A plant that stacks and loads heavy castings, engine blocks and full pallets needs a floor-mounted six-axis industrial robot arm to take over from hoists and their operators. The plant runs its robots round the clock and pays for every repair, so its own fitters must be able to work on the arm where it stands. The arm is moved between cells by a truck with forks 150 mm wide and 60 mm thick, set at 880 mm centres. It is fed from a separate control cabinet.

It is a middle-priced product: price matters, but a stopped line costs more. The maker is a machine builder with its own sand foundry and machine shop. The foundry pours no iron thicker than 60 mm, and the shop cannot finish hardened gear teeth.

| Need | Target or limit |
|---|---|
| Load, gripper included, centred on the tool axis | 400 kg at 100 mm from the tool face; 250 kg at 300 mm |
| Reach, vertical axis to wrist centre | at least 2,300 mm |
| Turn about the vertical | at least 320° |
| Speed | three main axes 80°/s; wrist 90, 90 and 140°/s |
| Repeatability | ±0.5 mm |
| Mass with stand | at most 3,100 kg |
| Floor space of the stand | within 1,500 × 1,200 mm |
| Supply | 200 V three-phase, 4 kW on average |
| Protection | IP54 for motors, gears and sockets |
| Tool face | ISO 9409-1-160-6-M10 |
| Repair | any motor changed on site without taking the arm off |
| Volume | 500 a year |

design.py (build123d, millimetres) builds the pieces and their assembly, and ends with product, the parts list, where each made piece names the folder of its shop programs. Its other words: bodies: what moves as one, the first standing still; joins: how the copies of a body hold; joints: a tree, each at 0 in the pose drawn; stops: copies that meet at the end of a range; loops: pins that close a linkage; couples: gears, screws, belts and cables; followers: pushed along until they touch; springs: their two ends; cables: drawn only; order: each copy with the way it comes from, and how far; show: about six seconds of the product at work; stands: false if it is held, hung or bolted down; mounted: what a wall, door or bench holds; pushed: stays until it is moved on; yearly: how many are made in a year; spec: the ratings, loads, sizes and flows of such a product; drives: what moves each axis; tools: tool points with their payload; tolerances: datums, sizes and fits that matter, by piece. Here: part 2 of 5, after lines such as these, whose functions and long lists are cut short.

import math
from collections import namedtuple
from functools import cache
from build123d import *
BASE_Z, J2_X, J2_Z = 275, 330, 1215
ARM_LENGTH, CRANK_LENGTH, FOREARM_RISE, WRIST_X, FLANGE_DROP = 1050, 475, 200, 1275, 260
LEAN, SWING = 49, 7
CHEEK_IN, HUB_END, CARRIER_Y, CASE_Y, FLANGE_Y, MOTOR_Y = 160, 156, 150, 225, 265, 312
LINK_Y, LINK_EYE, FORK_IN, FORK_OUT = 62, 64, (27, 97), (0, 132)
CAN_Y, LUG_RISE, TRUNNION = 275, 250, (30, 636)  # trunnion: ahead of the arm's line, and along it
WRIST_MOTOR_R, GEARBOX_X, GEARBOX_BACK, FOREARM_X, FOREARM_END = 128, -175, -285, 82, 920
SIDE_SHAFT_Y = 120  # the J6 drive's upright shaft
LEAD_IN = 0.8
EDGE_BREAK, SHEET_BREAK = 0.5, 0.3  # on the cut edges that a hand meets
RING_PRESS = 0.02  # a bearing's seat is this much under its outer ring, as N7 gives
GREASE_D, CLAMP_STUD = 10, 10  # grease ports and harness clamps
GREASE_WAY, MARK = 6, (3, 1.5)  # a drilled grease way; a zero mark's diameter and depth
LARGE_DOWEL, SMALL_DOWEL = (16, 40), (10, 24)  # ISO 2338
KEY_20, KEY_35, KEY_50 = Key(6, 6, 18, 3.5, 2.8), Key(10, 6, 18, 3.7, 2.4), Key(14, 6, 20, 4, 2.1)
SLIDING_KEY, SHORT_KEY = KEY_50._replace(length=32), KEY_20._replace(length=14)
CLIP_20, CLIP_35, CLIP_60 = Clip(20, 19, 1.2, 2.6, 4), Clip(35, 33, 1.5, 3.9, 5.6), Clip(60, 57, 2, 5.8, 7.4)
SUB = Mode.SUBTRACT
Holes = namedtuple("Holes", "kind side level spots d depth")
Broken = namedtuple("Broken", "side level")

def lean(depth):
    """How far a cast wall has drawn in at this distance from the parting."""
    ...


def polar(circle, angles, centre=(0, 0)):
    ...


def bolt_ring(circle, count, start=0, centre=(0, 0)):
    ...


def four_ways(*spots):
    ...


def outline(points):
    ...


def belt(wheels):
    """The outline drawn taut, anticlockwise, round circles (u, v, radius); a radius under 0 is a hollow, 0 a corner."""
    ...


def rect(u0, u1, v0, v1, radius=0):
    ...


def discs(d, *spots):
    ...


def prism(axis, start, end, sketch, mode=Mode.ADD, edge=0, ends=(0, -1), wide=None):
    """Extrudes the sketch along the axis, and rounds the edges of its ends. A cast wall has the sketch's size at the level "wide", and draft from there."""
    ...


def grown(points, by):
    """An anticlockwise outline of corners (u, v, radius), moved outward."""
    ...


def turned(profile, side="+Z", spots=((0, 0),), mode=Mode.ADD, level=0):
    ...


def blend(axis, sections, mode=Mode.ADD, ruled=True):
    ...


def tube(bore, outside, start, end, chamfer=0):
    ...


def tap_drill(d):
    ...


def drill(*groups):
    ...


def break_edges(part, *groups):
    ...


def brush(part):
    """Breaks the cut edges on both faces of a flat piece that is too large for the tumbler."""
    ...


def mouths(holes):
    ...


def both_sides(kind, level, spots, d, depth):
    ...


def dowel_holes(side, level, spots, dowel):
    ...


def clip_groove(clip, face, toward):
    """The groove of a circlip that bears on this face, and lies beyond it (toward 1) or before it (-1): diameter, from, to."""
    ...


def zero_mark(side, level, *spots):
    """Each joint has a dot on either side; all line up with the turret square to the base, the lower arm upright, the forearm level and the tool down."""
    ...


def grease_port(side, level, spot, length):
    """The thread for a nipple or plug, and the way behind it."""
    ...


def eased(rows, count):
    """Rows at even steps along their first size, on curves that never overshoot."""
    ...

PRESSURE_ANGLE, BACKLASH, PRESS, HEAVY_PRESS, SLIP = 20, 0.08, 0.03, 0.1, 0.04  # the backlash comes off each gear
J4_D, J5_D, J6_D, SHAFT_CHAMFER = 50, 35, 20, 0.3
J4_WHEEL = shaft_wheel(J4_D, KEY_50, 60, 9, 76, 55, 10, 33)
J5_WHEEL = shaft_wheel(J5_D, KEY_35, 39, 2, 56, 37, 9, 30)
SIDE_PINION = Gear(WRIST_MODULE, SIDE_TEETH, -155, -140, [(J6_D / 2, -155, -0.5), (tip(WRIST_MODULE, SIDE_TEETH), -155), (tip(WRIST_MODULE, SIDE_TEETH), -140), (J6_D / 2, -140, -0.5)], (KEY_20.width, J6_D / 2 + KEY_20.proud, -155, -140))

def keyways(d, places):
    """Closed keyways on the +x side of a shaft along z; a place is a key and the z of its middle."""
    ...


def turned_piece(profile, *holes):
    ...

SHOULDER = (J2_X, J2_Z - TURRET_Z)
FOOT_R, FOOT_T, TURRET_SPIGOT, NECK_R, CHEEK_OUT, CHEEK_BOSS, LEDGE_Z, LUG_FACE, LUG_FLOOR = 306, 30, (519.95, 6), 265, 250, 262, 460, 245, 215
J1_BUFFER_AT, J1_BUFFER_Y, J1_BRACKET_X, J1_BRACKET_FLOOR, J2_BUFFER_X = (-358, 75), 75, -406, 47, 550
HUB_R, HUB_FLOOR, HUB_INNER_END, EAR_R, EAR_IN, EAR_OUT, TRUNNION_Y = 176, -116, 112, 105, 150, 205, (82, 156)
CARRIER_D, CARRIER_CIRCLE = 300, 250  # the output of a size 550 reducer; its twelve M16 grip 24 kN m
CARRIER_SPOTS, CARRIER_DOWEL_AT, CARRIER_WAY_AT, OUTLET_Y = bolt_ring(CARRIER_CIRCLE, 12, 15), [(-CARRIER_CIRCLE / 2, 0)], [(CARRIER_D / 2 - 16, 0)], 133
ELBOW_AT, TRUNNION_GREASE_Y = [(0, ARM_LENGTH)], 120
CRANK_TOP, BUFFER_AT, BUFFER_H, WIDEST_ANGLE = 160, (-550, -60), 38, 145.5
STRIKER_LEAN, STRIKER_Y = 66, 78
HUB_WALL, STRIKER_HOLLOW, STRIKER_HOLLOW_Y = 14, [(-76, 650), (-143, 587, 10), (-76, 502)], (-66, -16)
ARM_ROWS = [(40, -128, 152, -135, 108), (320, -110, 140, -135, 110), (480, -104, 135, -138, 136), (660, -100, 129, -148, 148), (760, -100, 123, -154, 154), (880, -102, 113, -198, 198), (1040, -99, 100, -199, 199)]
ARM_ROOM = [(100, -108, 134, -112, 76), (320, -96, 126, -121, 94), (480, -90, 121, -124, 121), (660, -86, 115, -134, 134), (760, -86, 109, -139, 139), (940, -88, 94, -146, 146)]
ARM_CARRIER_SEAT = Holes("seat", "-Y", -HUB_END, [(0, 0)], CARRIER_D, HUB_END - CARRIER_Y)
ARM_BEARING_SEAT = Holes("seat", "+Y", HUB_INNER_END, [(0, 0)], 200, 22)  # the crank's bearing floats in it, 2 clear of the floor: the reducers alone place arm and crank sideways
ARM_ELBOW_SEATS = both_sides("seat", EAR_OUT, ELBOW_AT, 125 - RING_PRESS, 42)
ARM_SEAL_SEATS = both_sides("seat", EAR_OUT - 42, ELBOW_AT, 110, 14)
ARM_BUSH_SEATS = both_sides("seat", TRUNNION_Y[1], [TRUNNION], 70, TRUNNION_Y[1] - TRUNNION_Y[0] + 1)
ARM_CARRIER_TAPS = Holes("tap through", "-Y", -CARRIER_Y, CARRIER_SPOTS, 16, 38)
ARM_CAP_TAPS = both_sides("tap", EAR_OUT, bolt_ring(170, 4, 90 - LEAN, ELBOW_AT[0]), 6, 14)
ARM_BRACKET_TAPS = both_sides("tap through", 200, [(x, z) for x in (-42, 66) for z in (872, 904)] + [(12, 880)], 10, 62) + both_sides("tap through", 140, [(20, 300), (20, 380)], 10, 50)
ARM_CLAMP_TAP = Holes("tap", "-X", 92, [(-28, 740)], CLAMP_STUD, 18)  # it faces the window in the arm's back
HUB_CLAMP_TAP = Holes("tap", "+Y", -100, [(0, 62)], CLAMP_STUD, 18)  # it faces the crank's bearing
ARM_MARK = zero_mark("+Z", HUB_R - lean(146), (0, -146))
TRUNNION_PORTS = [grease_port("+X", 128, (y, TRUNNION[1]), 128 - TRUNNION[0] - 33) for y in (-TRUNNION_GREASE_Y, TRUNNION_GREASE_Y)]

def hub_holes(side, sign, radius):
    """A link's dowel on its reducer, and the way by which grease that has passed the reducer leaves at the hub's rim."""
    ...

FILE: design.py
ARM_HUB_HOLES = hub_holes("-Y", -1, HUB_R - 2)
ARM_HOLES = [ARM_CARRIER_SEAT, ARM_BEARING_SEAT, *ARM_ELBOW_SEATS, *ARM_SEAL_SEATS, *ARM_BUSH_SEATS, ARM_CARRIER_TAPS, *ARM_CAP_TAPS, *ARM_BRACKET_TAPS, ARM_CLAMP_TAP, HUB_CLAMP_TAP, ARM_MARK,
             *sum(TRUNNION_PORTS, []), *ARM_HUB_HOLES]


def ridged(back, front, right, left, radius):
    """A box section whose back and front have draft from the parting at y = 0."""
    return [(back + lean(right), right, radius), (front - lean(right), right, radius), (front, 0), (front - lean(left), left, radius), (back + lean(left), left, radius), (back, 0)]


@cache
def lower_arm_casting():
    clamp_y, clamp_z = ARM_CLAMP_TAP.spots[0]
    with BuildPart() as part:
        blend("Z", [(s, ridged(*row, 20)) for s, *row in eased(ARM_ROWS, 21)], ruled=False)
        prism("Y", -HUB_END, HUB_INNER_END, discs(2 * HUB_R), wide=0)
        for side in ("-Y", "+Y"):
            turned([(0, EAR_IN), (EAR_R + 1, EAR_IN), (EAR_R, EAR_OUT, 4), (0, EAR_OUT)], side, ELBOW_AT)
        blend("Z", [(s, ridged(*row, 10)) for s, *row in eased(ARM_ROOM, 15)], SUB, ruled=False)
        prism("Y", HUB_FLOOR, 80, discs(2 * (HUB_R - HUB_WALL)), SUB, edge=8, wide=0)
        prism("Y", 70, HUB_INNER_END + 1, discs(184), SUB)
        turned([(0, 110), (96, 110), (84, 134, 8), (0, 134)], "-Y", mode=SUB)
        # the harness enters the hub by a slot; the elbow's lever swings into a window in the back
        prism("Y", -108, -28, outline([(0, 0), (300, -75), (300, -300), (-300, -300), (-300, 25)]), SUB)
        prism("Y", 5, 70, outline([(0, 0), (300, -185), (300, -300), (-300, -300), (-300, -100)]), SUB)
        prism("X", -150, 150, rect(-EAR_IN, EAR_IN, 925, 1200, 25), SUB)
        prism("X", -150, -60, rect(-135, 135, 700, 1000, 30), SUB)
        for sign, side in ((-1, "-Y"), (1, "+Y")):
            turned([(0, TRUNNION_Y[0]), (52, TRUNNION_Y[0], 4), (58, 130), (82, 138), (70, TRUNNION_Y[1]), (0, TRUNNION_Y[1])], side, [TRUNNION])
            prism("Y", sign * (TRUNNION_GREASE_Y - 13), sign * 137, rect(70, 119, TRUNNION[1] - 13, TRUNNION[1] + 13, 3), wide=sign * 137)
        prism("X", ARM_CLAMP_TAP.level, 118, discs(32, (clamp_y, clamp_z)))
        face = [Vector(BUFFER_AT[0] + u, CRANK_TOP + BUFFER_H).rotate(Axis.Z, 90 - WIDEST_ANGLE) for u in (-30, 30)]
        prism("Y", BUFFER_AT[1] - 22, 0, outline([(-94, 655), *((p.X, p.Y, 6) for p in face), (-96, 500)]), wide=0)
        prism("Y", *STRIKER_HOLLOW_Y, outline(STRIKER_HOLLOW), SUB, edge=4)
        heel, toe = (Vector(J2_BUFFER_X - J2_X + u, LEDGE_Z + BUFFER_H - SHOULDER[1]).rotate(Axis.Z, STRIKER_LEAN) for u in (-30, 30))
        prism("Y", -STRIKER_Y, STRIKER_Y, outline([(136, heel.Y), (heel.X, heel.Y), (toe.X, toe.Y, 6), (136, 250)]), wide=0)
        prism("Z", 172, 186, rect(104, 136, -120, 88))
        prism("Y", -140, HUB_CLAMP_TAP.level, discs(28, *HUB_CLAMP_TAP.spots))
    return part.part


@cache
def make_lower_arm():
    with BuildPart() as part:
        add(lower_arm_casting())
        drill(*ARM_HOLES)
    return part.part


# ---------------------------------------------------------------- crank and its side weights: origin on J2
CRANK_PLATE_Y, CRANK_BLOCK_Y, CRANK_BOX_Y, CRANK_SPIGOT, CRANK_HUB_R = 116, 215, -150, (160 + RING_PRESS, 92), 165
BUFFER_BOLTS = [(0, -50), (0, 50)]
PIN_AT = [(-CRANK_LENGTH, 0)]
WEIGHT_SPOTS = [(-725, -38), (-546, -42)]
WEIGHT_OUTLINE = [(-800, 236, 25), (-828, -46, 30), (-715, -120, 30), (-580, -120, 30), (-415, -50, 15), (-415, -5, 15), (-665, 237, 15)]
WEIGHT_RAISED = [(-800, 236, 15), (-828, -46, 30), (-715, -120, 30), (-580, -120, 30), (-478, -76, 15), (-652, 115, 15), (-742, 115, 12), (-742, 180, 15)]
WEIGHT_POCKET, WEIGHT_POCKET_DEPTH = (-745, -655, 115, 168, 8), 20
# Block and weights reach back behind the weights' outer faces, as far as J3 needs to hold its load
WEIGHT_SPLAY = 90
WEIGHT_FOOT = [(x - WEIGHT_SPLAY, *rest) for x, *rest in WEIGHT_OUTLINE[:3]] + WEIGHT_OUTLINE[3:]
CRANK_BLOCK = [(-884, 236, 25), (-912, -46, 30), (-790, -114, 30), (-536, -114, 18), (-536, 127, 18), (-660, 236, 18)]
# The block is cored from each side, and filled with plates behind the side weights, since the shop pours no iron over 60 thick
CRANK_POCKET = [(-836, 208, 12), (-860, -32, 12), (-764, -86, 12), (-564, -86, 10), (-564, 115, 12), (-670, 208, 12)]
FILLER_OUTLINE = [(-833, 205, 9), (-857, -30, 9), (-772, -78, 4), (-745, -8, 22), (-695, -8, 28), (-695, -55, 10), (-720, -83, 4), (-576, -83, 4), (-576, -22, 20), (-567, -10, 10), (-567, 114, 9), (-671, 205, 9)]
FILLER_T, FILLER_SPOTS, FILLERS = 25, [(-715, 140), (-625, 40)], {"-Y": (FORK_OUT[0], 8), "+Y": (FORK_IN[1] + 28, 3)}  # a pocket's floor, and its plates


def pin_holes():
    return [Holes("seat", "+Y", FORK_OUT[1], PIN_AT, 60, FORK_OUT[1] - FORK_IN[1] + 1), Holes("seat", "-Y", FORK_OUT[0], PIN_AT, 60, FORK_IN[0] - FORK_OUT[0] + 1),
            Holes("tap", "+Y", FORK_OUT[1], bolt_ring(88, 3, 90, PIN_AT[0]), 8, 16)]


CRANK_CARRIER_SEAT = Holes("seat", "+Y", HUB_END, [(0, 0)], CARRIER_D, HUB_END - CARRIER_Y)
CRANK_CAP_WELL = Holes("recess", "+Y", HUB_END, PIN_AT, 120, HUB_END - FORK_OUT[1])
CRANK_CARRIER_TAPS = Holes("tap through", "+Y", CARRIER_Y, CARRIER_SPOTS, 16, CARRIER_Y - CRANK_PLATE_Y)
CRANK_WEIGHT_TAPS = both_sides("tap", CRANK_BLOCK_Y + 4, WEIGHT_SPOTS, 20, 40)
CRANK_STOP_TAPS = Holes("tap", "+Z", CRANK_TOP, [(BUFFER_AT[0] + u, BUFFER_AT[1] + v) for u, v in BUFFER_BOLTS], 8, 22)
CRANK_FILLER_TAPS = [Holes("tap through", side, floor, FILLER_SPOTS, 16, 28) for side, (floor, _) in FILLERS.items()]
CRANK_HUB_HOLES = hub_holes("+Y", 1, CRANK_HUB_R)
CRANK_MARK = zero_mark("+Z", CRANK_HUB_R - lean(146 - CRANK_PLATE_Y), (0, 146))
CRANK_PIN_HOLES = pin_holes()
CRANK_HOLES = [CRANK_CARRIER_SEAT, CRANK_CAP_WELL, *CRANK_PIN_HOLES, CRANK_CARRIER_TAPS, *CRANK_WEIGHT_TAPS, *CRANK_FILLER_TAPS, CRANK_STOP_TAPS, *CRANK_HUB_HOLES, CRANK_MARK]


@cache
def crank_casting():
    spigot, spigot_y = CRANK_SPIGOT
    top = CRANK_TOP + lean(CRANK_PLATE_Y - BUFFER_AT[1]) + 1
    with BuildPart() as part:
        prism("Y", CRANK_BOX_Y, HUB_END, outline([(-600, -110), (-348, -110, 30), (-348, 84, 30), (-464, top, 30), (-600, top)]), edge=8, ends=[0], wide=CRANK_PLATE_Y)
        prism("Z", CRANK_TOP, top + 1, rect(-610, -440, BUFFER_AT[1] - 100, FORK_IN[0]), SUB)
        prism("Y", -CRANK_BLOCK_Y, CRANK_BLOCK_Y, outline(CRANK_BLOCK), edge=8, wide=CRANK_PLATE_Y)
        prism("Y", CRANK_PLATE_Y, HUB_END, belt([(0, 0, CRANK_HUB_R), (-400, 10, 110), (-250, -400, -295)]), wide=CRANK_PLATE_Y)
        turned([(62, HUB_END - 10), (62, spigot_y), (spigot / 2, spigot_y, -LEAD_IN), (spigot / 2, HUB_INNER_END), (86, HUB_INNER_END), (86.5, HUB_END - 10)], "+Y")
        # the link's slot, and the well for its pin's nut
        prism("Y", *FORK_IN, outline([(-300, -78), (-535, -78, 40), (-930, 108), (-930, 300), (-300, 300)]), SUB)
        prism("Y", FORK_IN[0] + 5, CRANK_PLATE_Y, outline([(-300, -78), (-538, -78), (-538, 300), (-300, 300)]), SUB)
        prism("Y", CRANK_BOX_Y - 1, FORK_OUT[0], discs(110, *PIN_AT), SUB, wide=CRANK_BOX_Y - 1)
        prism("Y", CRANK_BOX_Y + 40, FORK_OUT[0], outline([(-540, -68, 15), (-392, -68, 15), (-392, 62, 15), (-478, 120, 15), (-540, 120, 10)]), SUB)
        prism("Y", FORK_IN[1], CRANK_PLATE_Y + 5, discs(146, *PIN_AT))
        prism("Y", FILLERS["-Y"][0], FILLERS["+Y"][0], outline([(-853, 38, 6), *CRANK_POCKET[1:3], (-586, -86, 4)]), SUB)
        (x, z), front = WEIGHT_SPOTS
        for sign, (floor, _) in zip((-1, 1), FILLERS.values()):
            prism("Y", floor, sign * (CRANK_BLOCK_Y + 1), outline(CRANK_POCKET), SUB)
            for boss in (belt([(x, z, 26), (x - 22, z - 42, 15)]), discs(44, front), discs(24, (-715, 219))):
                prism("Y", sign * 140, sign * (CRANK_BLOCK_Y + 4), boss, wide=sign * 140)
    return part.part


@cache
def make_crank():
    with BuildPart() as part:
        add(crank_casting())
        drill(*CRANK_HOLES)
    return part.part


def filler_blank():
    with BuildSketch() as sketch:
        add(outline(FILLER_OUTLINE))
        add(discs(18, *FILLER_SPOTS), mode=SUB)
    return sketch.sketch


@cache
def make_filler_weight():
    with BuildPart() as part:
        prism("Z", 0, FILLER_T, filler_blank())
    return part.part


WEIGHT_Y, WEIGHT_STEP, WEIGHT_T, WEIGHT_PARTING = CRANK_BLOCK_Y + 4, 124, 144, 8
WEIGHT_EYES = [(-625, 118), (-595, 88)]  # for lifting
WEIGHT_RELIEF = (40, 16)  # over each filler screw's head, which stands 12 higher on a stack of the thickest plates


def weight_holes(hand):
    spots, eyes, heads = ([(hand * x, z) for x, z in group] for group in (WEIGHT_SPOTS, WEIGHT_EYES, FILLER_SPOTS))
    return [Holes("spot", "+Z", WEIGHT_T, spots, 36, 34), Holes("drill", "+Z", WEIGHT_T, spots, 22, WEIGHT_T),
            Holes("tap", "+Z", WEIGHT_STEP, eyes, 12, 20), Holes("drill", "+Z", WEIGHT_STEP, eyes, tap_drill(12), WEIGHT_STEP), Holes("spot", "-Z", 0, heads, *WEIGHT_RELIEF)]


@cache
def weight_casting(hand):
    with BuildPart() as part:
        blend("Z", [(0, grown(WEIGHT_FOOT, -lean(WEIGHT_PARTING))), (WEIGHT_PARTING, WEIGHT_FOOT), (WEIGHT_STEP, grown(WEIGHT_OUTLINE, -lean(WEIGHT_STEP - WEIGHT_PARTING)))])
        fillet(part.edges().group_by(Axis.Z)[-1], 6)
        prism("Z", WEIGHT_STEP, WEIGHT_T, outline(grown(WEIGHT_RAISED, -8.5)), wide=WEIGHT_STEP)
        prism("Z", WEIGHT_STEP - WEIGHT_POCKET_DEPTH, WEIGHT_STEP, rect(*WEIGHT_POCKET), SUB, wide=WEIGHT_STEP)
        prism("Z", 0, WEIGHT_PARTING, belt([(*eye, 16) for eye in WEIGHT_EYES]), SUB, wide=0)
        if hand < 0:
            mirror(about=Plane.YZ, mode=Mode.REPLACE)
    return part.part


def side_weight(hand):
    with BuildPart() as part:
        add(weight_casting(hand))
        drill(*weight_holes(hand))
    return part.part


def make_right_weight():
    return side_weight(1)


def make_left_weight():
    return side_weight(-1)


# ---------------------------------------------------------------- parallel link, pivots
LINK_WEB, LINK_EYE_R = 44, 58
LINK_ENDS = [(0, 0), (0, ARM_LENGTH)]
LINK_SEATS = both_sides("seat", LINK_EYE / 2, LINK_ENDS, 80 - RING_PRESS, 28)


@cache
def link_casting():
    with BuildPart() as part:
        prism("Y", -LINK_WEB / 2, LINK_WEB / 2, outline([(-52, -5), (45, 5), (-12, 440, 400), (45, ARM_LENGTH - 5), (-52, ARM_LENGTH + 5), (-158, 440, 250)]), edge=8, wide=0)
        for end in LINK_ENDS:
            prism("Y", -LINK_EYE / 2, LINK_EYE / 2, discs(2 * LINK_EYE_R, end), wide=0)
        turned([(0, -LINK_EYE), (36, -LINK_EYE), (34.5, 0), (36, LINK_EYE), (0, LINK_EYE)], "+Y", LINK_ENDS, SUB)
    return part.part


@cache
def make_link():
    with BuildPart() as part:
        add(link_casting())
        drill(*LINK_SEATS)
    return part.part


# Pins, sleeves and shafts have z along the robot's y
# A thread is (diameter, pitch, from its free end, to its relief); a groove is (root diameter, from, to).
LINK_BEARING_Y = (LINK_Y - 24, LINK_Y + 24)
LINK_PIN = [(0, -23), (22.5, -23, -1.5), (22.5, -7), (24.99, -7, -0.5), (24.99, LINK_BEARING_Y[1]), (29.99, LINK_BEARING_Y[1], -1), (29.99, FORK_OUT[1]), (58, FORK_OUT[1]), (58, FORK_OUT[1] + 16, -2), (0, FORK_OUT[1] + 16)]
LINK_PIN_THREAD, LINK_PIN_RELIEF = (45, 1.5, -23, -10), (42.6, -10, -7)
LINK_PIN_HOLES = [Holes("spot", "+Z", FORK_OUT[1] + 16, bolt_ring(88, 3, -90), 15, 9), Holes("drill", "+Z", FORK_OUT[1] + 16, bolt_ring(88, 3, -90), 9, 16)]
LINK_SLEEVE = tube(50.02, 59.98, -10, LINK_BEARING_Y[0], 0.5)
ELBOW_BOSS_Y, ELBOW_BEARING_Y = 146, (163, 192)
ELBOW_SHAFT = [(0, -207), (37.5, -207, -1.5), (37.5, -188), (39.99, -188, -1), (39.99, 188, -1), (37.5, 188), (37.5, 207, -1.5), (0, 207)]
ELBOW_THREADS, ELBOW_RELIEFS = [(75, 2, 207, 192), (75, 2, -207, -192)], [(72, 188, 192), (72, -192, -188)]
# The elbow's bearings are set by a pack of shims on each side, chosen by measuring from 0.3 to 1.7 in steps of 0.05, for 0.05 of preload with the nuts tight
ELBOW_SHIM = (80.1, 100, 1)
ELBOW_SPACER = tube(80.05, 90, ELBOW_BOSS_Y + ELBOW_SHIM[2], ELBOW_BEARING_Y[0], 0.5)
ELBOW_CAP = [(0, 5), (54, 5), (54, -4), (62.4, -4, -0.8), (62.4, 0), (99, 0), (99, 13, -2), (0, 13)]
ELBOW_CAP_HOLES = [Holes("spot", "+Z", 13, bolt_ring(170, 4), 11, 7), Holes("drill", "+Z", 13, bolt_ring(170, 4), 6.6, 13)]


def grooved(profile, grooves, *holes):
    with BuildPart() as part:
        turned(profile)
        for root, start, end in grooves:
            turned(tube(root, root + 12, start, end), mode=SUB)
        drill(*holes)
    return part.part


@cache
def make_link_pin():
    return grooved(LINK_PIN, [LINK_PIN_RELIEF], *LINK_PIN_HOLES)


@cache
def make_link_sleeve():
    return turned_piece(LINK_SLEEVE)


def make_elbow_shaft():
    return grooved(ELBOW_SHAFT, ELBOW_RELIEFS)


@cache
def make_elbow_spacer():
    return turned_piece(ELBOW_SPACER)


@cache
def make_elbow_cap():
    return turned_piece(ELBOW_CAP, *ELBOW_CAP_HOLES)


# ---------------------------------------------------------------- balancers: origin on the trunnion, z away from the rod's eye
CAN_D, CAN_FLOOR, CAN_ROOF, CAN_PLATE_T, CAN_RECESS = 194, -296, 68, 15, 3
# The tube is bought with a thick wall and bored, and a spigot is cut on each end once the trunnion is welded in: both clean up on a tube that is 1% off.
CAN_STOCK_WALL, CAN_BORE, CAN_SPIGOT = 13, 175, (189.8, CAN_RECESS + 1)
TIE_SPOTS = four_ways((114, 36))
ROD_D, ROD_LENGTH, ROD_EYE_GAP = 28, 408, 36  # the rod ends this far short of its eye's centre
# The trunnion is set through the tube's full wall, and welded from both sides, the inner bead dressed to the bore. Its ground journal takes 0.02 of hard chrome, to 59.97
TRUNNION_COLLAR, TRUNNION_D, TRUNNION_CHROME = 80, 59.93, 0.02
CAN_PIN_HOLE = Holes("recess", "+Y", CAN_D / 2, [(0, 0)], TRUNNION_COLLAR, 21)
CAN_PLUG_HOLE = Holes("drill", "-Y", -CAN_D / 2, [(0, -135)], 24, CAN_STOCK_WALL)
CAN_SEAT = Holes("seat", "+Z", CAN_PLATE_T, [(0, 0)], 190, CAN_RECESS)
CAN_GUIDE_SEAT = Holes("seat", "+Z", CAN_PLATE_T - CAN_RECESS, [(0, 0)], 44, CAN_PLATE_T - CAN_RECESS + 1)
CAN_GUIDE_HOLES = Holes("drill", "+Z", CAN_PLATE_T - CAN_RECESS, bolt_ring(74, 8), 6.6, CAN_PLATE_T - CAN_RECESS)
CAN_TIE_TAPS = Holes("tap through", "+Z", CAN_PLATE_T, TIE_SPOTS, 10, CAN_PLATE_T)
CAN_TIE_HOLES = Holes("drill", "+Z", CAN_PLATE_T, TIE_SPOTS, 11, CAN_PLATE_T)
GUIDE_L = 72
ROD_GUIDE = [(ROD_D / 2, -12, -0.5), (21.98, -12, -0.5), (21.98, 0), (43, 0), (43, 10, -0.5), (22, 10), (22, GUIDE_L, -1), (ROD_D / 2, GUIDE_L, -0.5)]
ROD_GUIDE_TAPS = Holes("tap through", "+Z", 10, CAN_GUIDE_HOLES.spots, 6, 10)
ROD = [(0, 0), (12, 0, -1.5), (12, 34), (ROD_D / 2 - 0.03, 34, -1), (ROD_D / 2 - 0.03, ROD_LENGTH - 36), (10, ROD_LENGTH - 36), (10, ROD_LENGTH, -1.5), (0, ROD_LENGTH)]
ROD_THREADS, ROD_RELIEFS = [(24, 2, 0, 30), (20, 2.5, ROD_LENGTH, ROD_LENGTH - 31)], [(21, 30, 34), (16.4, ROD_LENGTH - 36, ROD_LENGTH - 31)]
SPRING_DISC = [(10.25, 0, -0.5), (43, 0, -3), (43, 30), (85, 30, -1), (85, 42, -1), (26, 42, -1), (26, 14), (10.25, 14)]
TRUNNION_ROOT, TRUNNION_SHOULDER = CAN_BORE / 2, CAN_Y - TRUNNION_Y[1] - 4.2
TRUNNION_PIN = [(0, TRUNNION_ROOT), (TRUNNION_COLLAR / 2 - 0.1, TRUNNION_ROOT, -0.5), (TRUNNION_COLLAR / 2 - 0.1, TRUNNION_SHOULDER, -0.5), (TRUNNION_D / 2, TRUNNION_SHOULDER), (TRUNNION_D / 2, CAN_Y - 75, -1.5), (0, CAN_Y - 75)]
TRUNNION_GREASE_GROOVE = (57, CAN_Y - TRUNNION_GREASE_Y - 3, CAN_Y - TRUNNION_GREASE_Y + 3)
TRUNNION_GROOVE = (CLIP_60.groove, CAN_Y - TRUNNION_Y[0] + 1.2, CAN_Y - TRUNNION_Y[0] + 3.35)
# Pressed in 0.03 to 0.06 tight, the bush closes by 0.025 to 0.05, which leaves the plated pin 0.04 to 0.065 of play
BUSH_BORE, BUSH_OUTSIDE = 60.06, 70.06
TRUNNION_BUSH = [(BUSH_BORE / 2, TRUNNION_Y[0] - 1, -0.5), (BUSH_OUTSIDE / 2, TRUNNION_Y[0] - 1, -1), (BUSH_OUTSIDE / 2, TRUNNION_Y[1]), (42, TRUNNION_Y[1]), (42, TRUNNION_Y[1] + 4, -0.5), (BUSH_BORE / 2, TRUNNION_Y[1] + 4, -1)]
BUSH_GROOVE = (67, TRUNNION_GREASE_Y - 3, TRUNNION_GREASE_Y + 3)
BUSH_GREASE_HOLES = [Holes("drill", side, sign * BUSH_GROOVE[0] / 2, [(0, TRUNNION_GREASE_Y)], 4, 4) for sign, side in ((-1, "-X"), (1, "+X"))]
EYE_W = 40
EYE_PIN_END, EYE_WASHER = 183, (21, 44, 8)  # a heavy washer, DIN 7349, bridges the lug's bore under the pin's nut
EYE_PIN = [(0, EYE_PIN_END), (10, EYE_PIN_END, -1.5), (10, LUG_FLOOR + 3), (14.99, LUG_FLOOR + 3, -1), (14.99, CAN_Y + EYE_W / 2), (29, CAN_Y + EYE_W / 2), (29, CAN_Y + EYE_W / 2 + 10, -2), (0, CAN_Y + EYE_W / 2 + 10)]
EYE_PIN_THREAD, EYE_PIN_RELIEF = (20, 2.5, EYE_PIN_END, LUG_FLOOR - 2), (16.4, LUG_FLOOR - 2, LUG_FLOOR + 3)
EYE_SPACER = [(15.05, LUG_FACE, -0.5), (35, LUG_FACE, -0.5), (35, CAN_Y - EYE_W / 2, -1), (15.05, CAN_Y - EYE_W / 2, -0.5)]
# wire, outside, active coils, free length; wound right, left, right. 27 N/mm together, well preloaded with the arm upright, and 4 kN m from both cans at J2's forward end
OUTER_SPRING, MIDDLE_SPRING, INNER_SPRING = (13, 167, 6.5, 450), (11, 136, 8.5, 450), (9, 109, 10.5, 450)


def can_plate_blank(hole=0):
    with BuildSketch() as sketch:
        add(outline([(129, -48, 8), (129, 48, 8), (42, 104, 70), (-42, 104, 70), (-129, 48, 8), (-129, -48, 8), (-42, -104, 70), (42, -104, 70)]))
        if hole:
            Circle(hole / 2, mode=SUB)
    return sketch.sketch


@cache
def make_can_tube():
    bore, r, spigot, length = CAN_BORE / 2, CAN_D / 2, CAN_SPIGOT[0] / 2, CAN_SPIGOT[1]
    return turned_piece([(bore, CAN_FLOOR), (spigot, CAN_FLOOR, -LEAD_IN), (spigot, CAN_FLOOR + length), (r, CAN_FLOOR + length),
                         (r, CAN_ROOF - length), (spigot, CAN_ROOF - length), (spigot, CAN_ROOF, -LEAD_IN), (bore, CAN_ROOF)], CAN_PIN_HOLE, CAN_PLUG_HOLE)


@cache
def make_can_bottom():
    with BuildPart() as part:
        prism("Z", 0, CAN_PLATE_T, can_plate_blank())
        drill(CAN_SEAT, CAN_GUIDE_SEAT, CAN_GUIDE_HOLES, CAN_TIE_TAPS)
    return part.part


@cache
def make_can_top():
    with BuildPart() as part:
        prism("Z", 0, CAN_PLATE_T, can_plate_blank())
        drill(CAN_SEAT, CAN_TIE_HOLES)
    return part.part


@cache
def make_rod_guide():
    return turned_piece(ROD_GUIDE, ROD_GUIDE_TAPS)


@cache
def make_balancer_rod():
    return grooved(ROD, ROD_RELIEFS)


@cache
def make_spring_disc():
    return turned_piece(SPRING_DISC)


@cache
def make_trunnion_pin():
    return grooved(TRUNNION_PIN, [TRUNNION_GROOVE, TRUNNION_GREASE_GROOVE])


@cache
def make_trunnion_bush():
    return grooved(TRUNNION_BUSH, [BUSH_GROOVE], *BUSH_GREASE_HOLES)


@cache
def make_eye_pin():
    return grooved(EYE_PIN, [EYE_PIN_RELIEF])


@cache
def make_eye_spacer():
    return turned_piece(EYE_SPACER)


SHOULDER_AT = Pos(J2_X, 0, J2_Z)
ARM_AT = SHOULDER_AT * Rot(0, -LEAN, 0)
EYE = Vector(J2_X, 0, J2_Z + LUG_RISE)
PIVOT = (ARM_AT * Pos(TRUNNION[0], 0, TRUNNION[1])).position
CAN_REACH, CAN_WAY = (PIVOT - EYE).length, (PIVOT - EYE).normalized()
DISC_Z = ROD_EYE_GAP + ROD_LENGTH - 36 - CAN_REACH
SPRING_FITTED = DISC_Z + 30 - CAN_FLOOR

def coil(spring):
    wire, outside, *_ = spring
    return turned_piece(tube(outside - 2 * wire, outside, 0, SPRING_FITTED))


@cache
def make_outer_spring():
    return coil(OUTER_SPRING)


@cache
def make_middle_spring():
    return coil(MIDDLE_SPRING)


@cache
def make_inner_spring():
    return coil(INNER_SPRING)


# ---------------------------------------------------------------- elbow housing: origin on the elbow
AXIS_AT = [(0, FOREARM_RISE)]
ELBOW_HALF, GEARBOX_R, GEARBOX_SPIGOT, FOREARM_SPIGOT, FOREARM_CIRCLE, FOREARM_FLANGE_R = 130, 132, (189.95, 8), (149.95, 8), 232, 138
GEARBOX_LAND, HOUSING_DIMPLE = 123, (-40, -16, 120, 230)
GEARBOX_SPOTS = polar(232, [q + a for q in (0, 90, 180, 270) for a in (36, 54)])
FOREARM_DOWEL_AT = (FOREARM_CIRCLE / 2, 0)
HOUSING_FOREARM_SEAT = Holes("seat", "+X", FOREARM_X, AXIS_AT, 150, 10)
HOUSING_BEARING_SEAT = Holes("seat", "-X", GEARBOX_X - GEARBOX_SPIGOT[1], AXIS_AT, 80, 16)
# Three screws with large washers hold the J4 shaft's bearing, and a lip seal ahead of it keeps the gearbox's grease out of the forearm
J4_SEAL, BEARING_WASHER = (J4_D, 72, 8), (6.4, 18, 1.6)
HOUSING_BEARING_TAPS = Holes("tap", "-X", HOUSING_BEARING_SEAT.level, bolt_ring(94, 3, 0, AXIS_AT[0]), 6, 13)
HOUSING_SEAL_SEAT = Holes("seat", "-X", HOUSING_BEARING_SEAT.level + HOUSING_BEARING_SEAT.depth, AXIS_AT, J4_SEAL[1], J4_SEAL[2] + 1)
HOUSING_SHAFT_SEATS = both_sides("seat", ELBOW_BOSS_Y, [(0, 0)], 80, 47)
HOUSING_PIN_HOLES = pin_holes()
HOUSING_FOREARM_TAPS = Holes("tap", "+X", FOREARM_X, bolt_ring(FOREARM_CIRCLE, 12, 15, AXIS_AT[0]), 12, 24)
HOUSING_GEARBOX_TAPS = Holes("tap through", "-X", GEARBOX_X, [(y, z + FOREARM_RISE) for y, z in GEARBOX_SPOTS], 10, 24)
HOUSING_DOWEL = dowel_holes("+X", FOREARM_X, [(FOREARM_DOWEL_AT[0], FOREARM_RISE)], SMALL_DOWEL)
HOUSING_SIDE_TAPS = both_sides("tap through", ELBOW_HALF, [(x, z) for x in (-55, 25) for z in (135, 215)], 10, 18)
HOUSING_CLAMP_TAPS = [Holes("tap through", side, level, [(-98, 88), (98, 88)], 10, 22) for side, level in (("+X", FOREARM_X), ("-X", -100))]
BRACKET_Y, BRACKET_SPOTS = -56, [(-315, 25), (-375, 25)]
HOUSING_BRACKET_TAPS = Holes("tap", "-Y", BRACKET_Y, BRACKET_SPOTS, 8, 24)
HOUSING_HARNESS_TAP = Holes("tap through", "-Y", FORK_OUT[0], [(-255, -28)], CLAMP_STUD, 22)
HOUSING_EDGES = [Broken("+X", FOREARM_X), Broken("-Y", -ELBOW_BOSS_Y), Broken("+Y", ELBOW_BOSS_Y)]
HOUSING_HOLES = [HOUSING_HARNESS_TAP, HOUSING_BRACKET_TAPS, HOUSING_FOREARM_SEAT, HOUSING_BEARING_SEAT, HOUSING_SEAL_SEAT, HOUSING_BEARING_TAPS, *HOUSING_SHAFT_SEATS, *HOUSING_PIN_HOLES, HOUSING_FOREARM_TAPS, HOUSING_GEARBOX_TAPS,
                 *HOUSING_SIDE_TAPS, *map(mouths, HOUSING_SIDE_TAPS), *HOUSING_CLAMP_TAPS, HOUSING_DOWEL]


@cache
def elbow_housing_casting():
    spigot, spigot_h = GEARBOX_SPIGOT
    back, web = GEARBOX_X - spigot_h, FORK_OUT[0] + 22
    with BuildPart() as part:
        prism("Y", -ELBOW_HALF, ELBOW_HALF, outline([(-100, -100, 90), (FOREARM_X - 2, -100, 85), (FOREARM_X - 2, 262, 20), (-100, 262, 20)]), edge=10, wide=0)
        turned([(0, back), (spigot / 2, back, -LEAD_IN), (spigot / 2, GEARBOX_X), (GEARBOX_LAND, GEARBOX_X), (GEARBOX_LAND, GEARBOX_X + 2), (GEARBOX_R, GEARBOX_X + 2, 1.5), (GEARBOX_R, GEARBOX_X + 18, 3), (100, GEARBOX_X + 26, 6), (100, 50), (0, 50)], "+X", AXIS_AT)
        # the lever for the link: a channel, open below
        prism("Y", FORK_OUT[0], FORK_OUT[1] - 5, belt([(-CRANK_LENGTH, 3, 58), (-80, 2, 61)]), edge=5, ends=[-1], wide=FORK_OUT[0])
        prism("Y", web, FORK_OUT[1] - 23, outline([(-105, -90), (-105, 44, 10), (-410, 44), (-420, 90), (-560, 90), (-560, -90)]), SUB)
        for start, end in ((FORK_OUT[0], FORK_IN[0]), (FORK_IN[1], FORK_OUT[1])):
            prism("Y", start, end, discs(124, *PIN_AT), edge=1.5, ends=[-1], wide=start)
        for spot in BRACKET_SPOTS:
            prism("Y", BRACKET_Y, FORK_OUT[0], discs(28, spot), wide=FORK_OUT[0])
        prism("Y", 16 - ELBOW_HALF, ELBOW_HALF - 16, outline([(-84, -84, 74), (FOREARM_X - 18, -84, 69), (FOREARM_X - 18, 246, 10), (-84, 246, 10)]), SUB, edge=5, wide=0)
        # a rib carries the lever's inner web across the room
        prism("Y", FORK_OUT[0], web, outline([(-92, -92, 82), (FOREARM_X - 10, -92, 77), (FOREARM_X - 10, 100), (-92, 100)]))
        prism("Y", FORK_OUT[0] - 1, FORK_IN[0], discs(96), SUB)
        turned([(0, 38), (90, 38), (FOREARM_FLANGE_R, 50, 6), (FOREARM_FLANGE_R, FOREARM_X), (0, FOREARM_X)], "+X", AXIS_AT)
        turned([(0, back - 1), (30, back - 1), (30, -152), (84, -152, 10), (84, 46), (66, 46), (66, FOREARM_X + 1), (0, FOREARM_X + 1)], "+X", AXIS_AT, SUB)
        for sign, side in ((-1, "-Y"), (1, "+Y")):
            turned([(0, 100), (58, 100, 4), (62, ELBOW_HALF - 5), (58, ELBOW_BOSS_Y), (0, ELBOW_BOSS_Y)], side)
            prism("Y", sign * (ELBOW_HALF - 6), sign * ELBOW_HALF, rect(*HOUSING_DIMPLE, 8), SUB, wide=sign * ELBOW_HALF)
    return part.part


@cache
def make_elbow_housing():
    with BuildPart() as part:
        add(elbow_housing_casting())
        break_edges(part, *HOUSING_EDGES)
        drill(*HOUSING_HOLES)
    return part.part


# The guard that the harness runs behind, along the lever: its line in plan, and its lower and upper edges
GUARD_LINE, GUARD_T, GUARD_R, GUARD_Z, GUARD_TAIL = [(-208, -126), (-278, -126), (-278, BRACKET_Y), (-555, BRACKET_Y)], 4, 4, (-42, 60), (-468, -10, 50)
GUARD_HOLES = [(-226, -14), (-226, 32)]


def make_harness_guard():
    (x0, y0), (x1, _), (_, y1), (x2, _) = GUARD_LINE
    t, r = GUARD_T, GUARD_R
    with BuildPart() as part:
        prism("Z", *GUARD_Z, outline([(x0, y0), (x1, y0, r), (x1, y1, r + t), (x2, y1), (x2, y1 - t), (x1 - t, y1 - t, r), (x1 - t, y0 - t, r + t), (x0, y0 - t)]))
        for low, high in ((GUARD_Z[0] - 10, GUARD_TAIL[1]), (GUARD_TAIL[2], GUARD_Z[1] + 10)):
            prism("Y", y1 - t, y1, rect(x2 - 10, GUARD_TAIL[0], low, high, 4), SUB)
        rims = [f for f in part.faces() if any(abs(e.length - t) < 1e-6 for e in f.edges())]
        chamfer([e for f in rims for e in f.edges() if abs(e.length - t) > 1e-6], SHEET_BREAK)
        prism("Y", y0 - t, y1, discs(9, *BRACKET_SPOTS, *GUARD_HOLES), SUB)
    return part.part


# ---------------------------------------------------------------- wrist gearbox and hood: origin on the forearm's axis, over the elbow
WRIST_FLANGE, WRIST_PILOT, WRIST_CIRCLE, WRIST_GROOVE = 130, 110, 145, (116, 121.4)
WRIST_MOTOR_SPOTS = polar(2 * WRIST_MOTOR_R, (90, 0, 180))  # J4, J5, J6
HOOD_SPOTS = [(-102, 102), (102, 102), (-104, -97), (104, -97)]
HOOD_SECTION, HOOD_L, HOOD_T, HOOD_BEND_R, HOOD_FRONT_T = [(-260, -113), (-260, 53), (-96, 242), (96, 242), (260, 53), (260, -113)], 315, 2, 4, 6
GEARBOX_PLATE_T, GEARBOX_PARTING = 18, GEARBOX_BACK + 14
# The hood is screwed to its front plate by a strip on each side, and lifts off upward with the motors plugged in
STRIP_AT, STRIP_W, STRIP_L, STRIP_T = (246, -30), 24, 150, 6
STRIP_TAPS = Holes("tap through", "+Z", STRIP_T, [(0, -55), (0, 55)], 6, STRIP_T)
STRIP_SPOTS = [(sign * STRIP_AT[0], STRIP_AT[1] + v) for sign in (-1, 1) for _, v in STRIP_TAPS.spots]
GEARBOX_SEAT = Holes("seat", "+X", GEARBOX_X, [(0, 0)], 190, 13)
GEARBOX_MOTOR_SEATS = Holes("seat", "-X", GEARBOX_BACK, WRIST_MOTOR_SPOTS, WRIST_PILOT, 5)
GEARBOX_GROOVES = Holes("groove", "-X", GEARBOX_BACK, WRIST_MOTOR_SPOTS, WRIST_GROOVE, 1.5)
# The gearbox is screwed on from behind, through holes that the hood's front plate covers
GEARBOX_ACCESS = Holes("spot", "-X", GEARBOX_BACK, GEARBOX_SPOTS, 17.5, 77)
GEARBOX_BOLT_HOLES = Holes("drill", "+X", GEARBOX_X, GEARBOX_SPOTS, 11, GEARBOX_X - GEARBOX_BACK - GEARBOX_ACCESS.depth)
GEARBOX_MOTOR_TAPS = Holes("tap through", "-X", GEARBOX_BACK, [s for c in WRIST_MOTOR_SPOTS for s in bolt_ring(WRIST_CIRCLE, 4, 0, c)], 8, GEARBOX_PLATE_T)
GEARBOX_HOOD_TAPS = Holes("tap through", "-X", GEARBOX_BACK, HOOD_SPOTS, 10, GEARBOX_PLATE_T)
GEARBOX_GREASE_TAPS = [Holes("tap through", side, WRIST_MOTOR_R + 58, [(-238, 0)], GREASE_D, 13) for side in ("+Y", "+Z")]
GEARBOX_EDGE = Broken("+X", GEARBOX_X)
GEARBOX_HOLES = [*GEARBOX_GREASE_TAPS, GEARBOX_SEAT, GEARBOX_MOTOR_SEATS, GEARBOX_GROOVES, GEARBOX_ACCESS, GEARBOX_BOLT_HOLES, GEARBOX_MOTOR_TAPS, GEARBOX_HOOD_TAPS]


@cache
def gearbox_casting():
    with BuildPart() as part:
        prism("X", GEARBOX_BACK, GEARBOX_BACK + GEARBOX_PLATE_T, outline([(232, 0, 25), (0, 232, 25), (-232, 0, 25), (-119, -113, 15), (119, -113, 15)]), edge=3, ends=[-1], wide=GEARBOX_PARTING)
        turned([(0, GEARBOX_BACK), (108, GEARBOX_BACK), (108, -215, 8), (GEARBOX_R + 0.7, -212, 5), (GEARBOX_R, GEARBOX_X), (0, GEARBOX_X)], "+X")
        turned([(0, GEARBOX_BACK + 5), (59, GEARBOX_BACK + 5), (56, GEARBOX_X - 3, 20), (0, GEARBOX_X - 3)], "+X", WRIST_MOTOR_SPOTS)
        turned([(0, -270), (97, -270, 4), (97, -187), (0, -187)], "+X", mode=SUB)
        prism("X", GEARBOX_BACK - 1, -188, discs(92, *WRIST_MOTOR_SPOTS), SUB)
    return part.part


@cache
def make_wrist_gearbox():
    with BuildPart() as part:
        add(gearbox_casting())
        break_edges(part, GEARBOX_EDGE)
        drill(*GEARBOX_HOLES)
    return part.part


def hood_line(inset):
    """The hood's section, moved in by inset, with its bends."""
    points = []
    for k, p in enumerate(HOOD_SECTION):
        normals = [(Vector(b) - Vector(a)).normalized().rotate(Axis.Z, -90) for a, b in zip(HOOD_SECTION, HOOD_SECTION[1:])][max(k - 1, 0):k + 1]
        shift = (normals[0] + normals[-1]) * (inset / (1 + normals[0].dot(normals[-1])))
        points.append((p[0] + shift.X, p[1] + shift.Y, (HOOD_BEND_R + HOOD_T - inset) * (len(normals) == 2)))
    return points


def make_hood_shell():
    with BuildPart() as part:
        prism("X", -HOOD_L, 0, outline(hood_line(0) + hood_line(HOOD_T)[::-1]))
        chamfer({*part.edges().group_by(Axis.X)[-1], *part.edges().group_by(Axis.X)[0], *part.edges().group_by(Axis.Z)[0]}, SHEET_BREAK)
    return part.part


def hood_back_blank():
    return outline(hood_line(HOOD_T + 0.1))


def hood_front_blank():
    with BuildSketch() as sketch:
        add(hood_back_blank())
        with Locations(*WRIST_MOTOR_SPOTS):
            RectangleRounded(WRIST_FLANGE + 6, WRIST_FLANGE + 6, 8, rotation=45, mode=SUB)
        add(discs(11, *HOOD_SPOTS), mode=SUB)
        add(discs(6.6, *STRIP_SPOTS), mode=SUB)
    return sketch.sketch


def make_hood_back():
    with BuildPart() as part:
        prism("Z", 0, HOOD_T, hood_back_blank())
        brush(part)
    return part.part


def make_hood_front():
    with BuildPart() as part:
        prism("Z", 0, HOOD_FRONT_T, hood_front_blank())
        brush(part)
    return part.part


def hood_strip_blank():
    return rect(0.1 - STRIP_W / 2, STRIP_W / 2 - 0.1, -STRIP_L / 2, STRIP_L / 2, 2)


@cache
def make_hood_strip():
    with BuildPart() as part:
        prism("Z", 0, STRIP_T, hood_strip_blank())
        drill(STRIP_TAPS)
    return part.part


# ---------------------------------------------------------------- forearm and the three shafts in it
FOREARM_R, FOREARM_BORE, FOREARM_FLANGE_T, FOREARM_END_R, WRIST_SPIGOT = 83, 65, 24, 128, 190
FOREARM_PADS = (280, 690)
FOREARM_SEAT = Holes("seat", "+X", FOREARM_END, [(0, 0)], WRIST_SPIGOT, 9)
FOREARM_BOLT_HOLES = Holes("drill", "-X", FOREARM_X, bolt_ring(FOREARM_CIRCLE, 12, 15), 13.5, FOREARM_FLANGE_T)
FOREARM_CASE_TAPS = Holes("tap through", "+X", FOREARM_END, FOREARM_BOLT_HOLES.spots, 12, 31)
FOREARM_HOLDS = FOREARM_BOLT_HOLES.spots[::3]  # reliefs for the fixture's screws
FOREARM_PAD_TAPS = [Holes("tap", side, sign * 104, [(x + u, 0) for x in FOREARM_PADS for u in (-30, 30)], 10, 16) for sign, side in ((1, "+Z"), (-1, "-Z"))]
# A wall with a lip seal closes the J4 reducer's grease room, which is filled from the far side
FOREARM_WALL = (882, 900)
FOREARM_SEAL_SEAT = Holes("seat", "+X", FOREARM_WALL[1], [(0, 0)], *J4_SEAL[1:])
FOREARM_INLET = grease_port("+Y", FOREARM_END_R, (FOREARM_WALL[1] + 6, 0), 46)
FOREARM_DOWEL = dowel_holes("-X", FOREARM_X, [FOREARM_DOWEL_AT], SMALL_DOWEL)
FOREARM_EDGES = [Broken("-X", FOREARM_X), Broken("+X", FOREARM_END)]
FOREARM_HOLES = [FOREARM_SEAT, FOREARM_SEAL_SEAT, FOREARM_BOLT_HOLES, FOREARM_CASE_TAPS, *FOREARM_PAD_TAPS, *map(mouths, FOREARM_PAD_TAPS), *FOREARM_INLET, FOREARM_DOWEL]


@cache
def forearm_casting():
    spigot, spigot_h = FOREARM_SPIGOT
    back, flange, (wall, room) = FOREARM_X - spigot_h, FOREARM_X + FOREARM_FLANGE_T, FOREARM_WALL
    with BuildPart() as part:
        turned([(0, back), (spigot / 2, back, -LEAD_IN), (spigot / 2, FOREARM_X), (FOREARM_FLANGE_R - 2, FOREARM_X), (FOREARM_FLANGE_R - 2, flange, 4), (FOREARM_R + 5, flange, 12), (FOREARM_R, 200, 300),
                (FOREARM_R, 840, 200), (FOREARM_R + 8, FOREARM_END - 35, 10), (FOREARM_END_R, FOREARM_END - 26, 5), (FOREARM_END_R, FOREARM_END), (0, FOREARM_END)], "+X")
        with BuildPart(mode=Mode.PRIVATE) as gusset:
            prism("Y", -8, 8, outline([(flange - 8, 72), (205, 72), (200, 80), (140, 102, 80), (flange + 6, 130, 6), (flange - 8, 130)]), edge=3)
        with Locations(*(Rot(30 + 60 * k, 0, 0) for k in range(6))):
            add(gusset.part)
        for x in FOREARM_PADS:
            for sign in (-1, 1):
                prism("Z", sign * 70, sign * 104, rect(x - 50, x + 50, -20, 20, 10), edge=4, ends=[-1], wide=sign * 70)
                prism("Z", -30, -92, rect(x - 48, x - 20, sign * 44, sign * 72, 10), edge=4, ends=[-1], wide=-30)
        turned([(0, back - 1), (FOREARM_BORE, back - 1), (FOREARM_BORE, wall, 10), (31, wall), (31, room), (85, room, 4), (85, FOREARM_END + 1), (0, FOREARM_END + 1)], "+X", mode=SUB)
        prism("X", FOREARM_X, FOREARM_X + 5, discs(20, *FOREARM_HOLDS), SUB)
    return part.part


@cache
def make_forearm():
    with BuildPart() as part:
        add(forearm_casting())
        break_edges(part, *FOREARM_EDGES)
        drill(*FOREARM_HOLES)
    return part.part


# Shafts are drawn along z, which is the forearm's x.
# From "slip" on, a shaft is ground undersize: the wrist's reducer, bearings and gears slide on by hand, and no press is needed inside the wrist
Shaft = namedtuple("Shaft", "d wall start end keys slip holes grooves", defaults=(None, (), ()))
J4_WHEEL_X, J5_WHEEL_X, J6_WHEEL_X = -183, -216, -246
# From the cones' apex: each mitre gear's front, key and back. J5's on the tube has a long hub, whose front holds the J6 shaft's bearing
SMALL_MITRE_FRONT, SMALL_MITRE_KEY, SMALL_MITRE_BACK = 24, 35, 45
LARGE_MITRE_KEY, LARGE_MITRE_BACK, SLIDING_MITRE_KEY, SLIDING_MITRE_BACK = 62.5, 72, 71.5, 82
# Each gear that slides on is set in its mesh by a pack of shims, chosen from 0.3 to 1.7 in steps of 0.05; a second pack behind J5's bearing takes up the rest
J5_SHIM, J6_SHIM = (J5_D, 42, 1), (J6_D, 26, 1)
# J5's and J6's front bearings locate them both ways: each outer ring lies between a shoulder and a circlip, each inner ring between the gear and a circlip on the shaft
BEARING_6004, BEARING_6007, BEARING_6204, BEARING_2520 = (J6_D, 42, 12), (J5_D, 62, 14), (J6_D, 47, 14), (J6_D, 25, 4)
J5_BEARING_AT, J6_BEARING_AT = SLIDING_MITRE_BACK + J5_SHIM[2], SMALL_MITRE_BACK + J6_SHIM[2]
J5_CLIP_AT, J6_CLIP_AT = J5_BEARING_AT + BEARING_6007[2] + J5_SHIM[2], J6_BEARING_AT + BEARING_6004[2]
# A dog point holds J5's gear along its shaft. A washer clamps each small gear of the cross and side shafts, which end short of it
DOG_POINT, DOG_POINT_AT, END_WASHER, SHAFT_END = (4, 3.25), 67, (8.4, 23, 4), SMALL_MITRE_FRONT + 1
# The J6 shaft's washer seats on the shaft's end, which keeps the screw's pull off the circlip; a second pack of shims under it takes up the gear's play
J6_END = SMALL_MITRE_FRONT - J6_SHIM[2]


def end_tap(side, level, depth=17):
    return Holes("tap", side, level, [(0, 0)], 8, depth)


J4_SHAFT = Shaft(J4_D, 6, J4_WHEEL_X - J4_WHEEL.profile[-1][1], FOREARM_END + 38, [(KEY_50, J4_WHEEL_X - KEY_50.length / 2), (SLIDING_KEY, FOREARM_END + 19)])
J4_TRACK = (HOUSING_SEAL_SEAT.level, FOREARM_WALL[1])  # its skin is hardened from one lip seal to the other, and its keyed ends stay soft
J5_SHAFT = Shaft(J5_D, 5.2, J5_WHEEL_X - J5_WHEEL.profile[-1][1], WRIST_X - J6_CLIP_AT - 2, [(KEY_35, J5_WHEEL_X - KEY_35.length / 2), (KEY_35, WRIST_X - SLIDING_MITRE_KEY)],
                 WRIST_X - J5_CLIP_AT - 5, [Holes("drill", "-X", -J5_D / 2, [(0, WRIST_X - DOG_POINT_AT)], DOG_POINT[0], 5.2)], [clip_groove(CLIP_35, WRIST_X - J5_CLIP_AT, -1)])
J6_SHAFT = Shaft(J6_D, 0, J6_WHEEL_X - 21, WRIST_X - J6_END, [(KEY_20, J6_WHEEL_X - 10), (KEY_20, WRIST_X - SMALL_MITRE_KEY)],
                 J6_WHEEL_X + 12, [end_tap("+Z", WRIST_X - J6_END, 18)], [clip_groove(CLIP_20, WRIST_X - J6_CLIP_AT, -1)])
# A thin bearing deep in each end of the J5 tube steadies the J6 shaft. The tube's bore is ground that far: free on the way, and close at the seat, where retaining compound holds the ring
STEADY_DEPTH, STEADY_WAY, STEADY_SEAT = 150, BEARING_2520[1] + 0.1, BEARING_2520[1] + 0.03
STEADY_AT = (J5_SHAFT.start + STEADY_DEPTH - BEARING_2520[2], J5_SHAFT.end - STEADY_DEPTH)
J5_BORES = [(STEADY_WAY, J5_SHAFT.start, STEADY_AT[0]), (STEADY_WAY, STEADY_AT[1] + BEARING_2520[2], J5_SHAFT.end), *((STEADY_SEAT, x, x + BEARING_2520[2]) for x in STEADY_AT)]


def drive_shaft(shaft):
    r = shaft.d / 2
    bore = r - shaft.wall if shaft.wall else 0
    end = [(r, shaft.slip), (r - SLIP / 2, shaft.slip), (r - SLIP / 2, shaft.end, -SHAFT_CHAMFER)] if shaft.slip else [(r, shaft.end, -SHAFT_CHAMFER)]
    with BuildPart() as part:
        add(grooved([(bore, shaft.start), (r, shaft.start, -SHAFT_CHAMFER), *end, (bore, shaft.end)], shaft.grooves, *shaft.holes))
        keyways(shaft.d, shaft.keys)
    return part.part


def make_j4_shaft():
    return drive_shaft(J4_SHAFT)


def make_j5_shaft():
    with BuildPart() as part:
        add(drive_shaft(J5_SHAFT))
        for bore in J5_BORES:
            turned(tube(0, *bore), mode=SUB)
    return part.part


def make_j6_shaft():
    return drive_shaft(J6_SHAFT)


# The cross shaft is tight in its two bearings, and both gears slide on
SLIP_R, CROSS_END = (J6_D - SLIP) / 2, SIDE_SHAFT_Y - SHAFT_END
CROSS_SHAFT = [(0, SHAFT_END), (SLIP_R, SHAFT_END, -SHAFT_CHAMFER), (SLIP_R, J6_BEARING_AT), (J6_D / 2, J6_BEARING_AT + 1), (J6_D / 2, SIDE_SHAFT_Y - J6_BEARING_AT - 1), (SLIP_R, SIDE_SHAFT_Y - J6_BEARING_AT),
               (SLIP_R, CROSS_END, -SHAFT_CHAMFER), (0, CROSS_END)]
CROSS_KEYS, CROSS_TAPS = [(KEY_20, SMALL_MITRE_KEY), (KEY_20, SIDE_SHAFT_Y - SMALL_MITRE_KEY)], [end_tap("-Z", SHAFT_END), end_tap("+Z", CROSS_END)]
# The side shaft slides up through pinion, ring, bearing, spacer, bearing, ring, shims and gear, and its end screw clamps them all against its head.
# The lower bearing locates it, between a shoulder and a circlip. The gear's keyway is open at the top, so that its key goes in last
SIDE_RING_H, SIDE_HEAD, SPACER_D = 6.5, (28, 3), (J6_D + 0.1, 26)
SIDE_LOWER_Z, SIDE_UPPER_Z = SIDE_PINION.z1 + SIDE_RING_H, -J6_BEARING_AT - SIDE_RING_H - BEARING_6004[2]
SIDE_SHAFT = [(0, SIDE_PINION.z0 - SIDE_HEAD[1]), (SIDE_HEAD[0] / 2, SIDE_PINION.z0 - SIDE_HEAD[1], -0.5), (SIDE_HEAD[0] / 2, SIDE_PINION.z0), (SLIP_R, SIDE_PINION.z0), (SLIP_R, -SHAFT_END, -SHAFT_CHAMFER), (0, -SHAFT_END)]
SIDE_KEYWAYS, SIDE_SHAFT_TAP = [(SHORT_KEY, SIDE_PINION.z1 - SHORT_KEY.length / 2), (KEY_20._replace(length=KEY_20.length + 6), 3 - SMALL_MITRE_KEY)], end_tap("+Z", -SHAFT_END)
SIDE_RING, SIDE_SPACER = tube(*SPACER_D, 0, SIDE_RING_H, 0.3), tube(*SPACER_D, SIDE_LOWER_Z + BEARING_6204[2], SIDE_UPPER_Z, 0.3)


def short_shaft(profile, places, *holes):
    with BuildPart() as part:
        add(turned_piece(profile, *holes))
        keyways(J6_D, places)
    return part.part


def make_cross_shaft():
    return short_shaft(CROSS_SHAFT, CROSS_KEYS, *CROSS_TAPS)


def make_side_shaft():
    return short_shaft(SIDE_SHAFT, SIDE_KEYWAYS, SIDE_SHAFT_TAP)


@cache
def make_side_ring():
    return turned_piece(SIDE_RING)


def make_side_spacer():
    return turned_piece(SIDE_SPACER)


# ---------------------------------------------------------------- wrist: origin on the wrist centre
BODY_R, BODY_BACK, BODY_FLANGE, BODY_RIGHT, BODY_LEFT, J4_CARRIER_X = 110, -273, -225, -55, 69, -267
BEND_SEAL = (70, 90, 7)  # outside the bearing, in the same seat, it closes J5's grease room on the cross sleeve
J4_CARRIER_SPOTS, J5_CASE_CIRCLE = bolt_ring(165, 12, 15), 222
BODY_CARRIER_SEAT = Holes("seat", "-X", BODY_BACK, [(0, 0)], 200, J4_CARRIER_X - BODY_BACK)
BODY_SLEEVE_WELL = Holes("recess", "-X", J4_CARRIER_X, [(0, 0)], 85, 6)
BODY_SLEEVE_SEAT = Holes("seat", "-X", J4_CARRIER_X + 6, [(0, 0)], 72, 34)
BODY_REDUCER_SEAT = Holes("seat", "-Y", BODY_RIGHT, [(0, 0)], WRIST_SPIGOT, 6)
BODY_BEARING_SEAT = Holes("seat", "+Y", BODY_LEFT, [(0, 0)], BEND_SEAL[1] - RING_PRESS, 10 + BEND_SEAL[2])
BODY_BOLT_HOLES = Holes("drill", "-X", J4_CARRIER_X, J4_CARRIER_SPOTS, 13.5, BODY_FLANGE - J4_CARRIER_X + 3)
BODY_CASE_TAPS = Holes("tap through", "-Y", BODY_RIGHT, polar(J5_CASE_CIRCLE, range(-135, 136, 30)), 12, 30)
BODY_GREASE_TAP = Holes("tap through", "+X", 94, [(0, 0)], GREASE_D, 18)
# The J4 reducer's grease leaves through the flange
J4_DOWEL_AT, J4_WAY_AT, J4_OUTLET_X = (-82.5, 0), (60, 0), -249
BODY_OUTLET = [*grease_port("+Y", BODY_R, (J4_OUTLET_X, 0), BODY_R - J4_WAY_AT[0] + GREASE_WAY / 2), Holes("blind", "-X", J4_CARRIER_X, [J4_WAY_AT], GREASE_WAY, J4_OUTLET_X - J4_CARRIER_X + GREASE_WAY / 2)]
BODY_DOWEL, BODY_MARK = dowel_holes("-X", J4_CARRIER_X, [J4_DOWEL_AT], SMALL_DOWEL), zero_mark("+Z", BODY_R, (J4_CARRIER_X, 0))
BODY_HOLES = [BODY_GREASE_TAP, BODY_CARRIER_SEAT, BODY_SLEEVE_WELL, BODY_SLEEVE_SEAT, BODY_REDUCER_SEAT, BODY_BEARING_SEAT, BODY_BOLT_HOLES, BODY_CASE_TAPS, *BODY_OUTLET, BODY_DOWEL, BODY_MARK]


@cache
def wrist_body_casting():
    with BuildPart() as part:
        turned([(0, BODY_BACK), (BODY_R, BODY_BACK), (BODY_R, BODY_FLANGE, 8), (68, BODY_FLANGE, 4), (52, -180, 80), (52, -115, 30), (61, -92, 20), (61, -30), (0, -30)], "+X")
        turned([(0, BODY_RIGHT), (124, BODY_RIGHT), (124, -33, 4), (96, -26, 6), (90, 40, 30), (60, BODY_LEFT - BEND_SEAL[2]), (54, BODY_LEFT), (0, BODY_LEFT)], "+Y")
        prism("Y", -80, BODY_RIGHT, discs(250), SUB)
        turned([(0, BODY_RIGHT - 1), (77, BODY_RIGHT - 1), (77, 30, 20), (40, 47), (40, BODY_LEFT + 1), (0, BODY_LEFT + 1)], "+Y", mode=SUB)
        turned([(0, -228), (38, -228), (38, -76), (52.5, -76, 6), (52.5, -10), (0, -10)], "+X", mode=SUB)
    return part.part


@cache
def make_wrist_body():
    with BuildPart() as part:
        add(wrist_body_casting())
        drill(*BODY_HOLES)
    return part.part
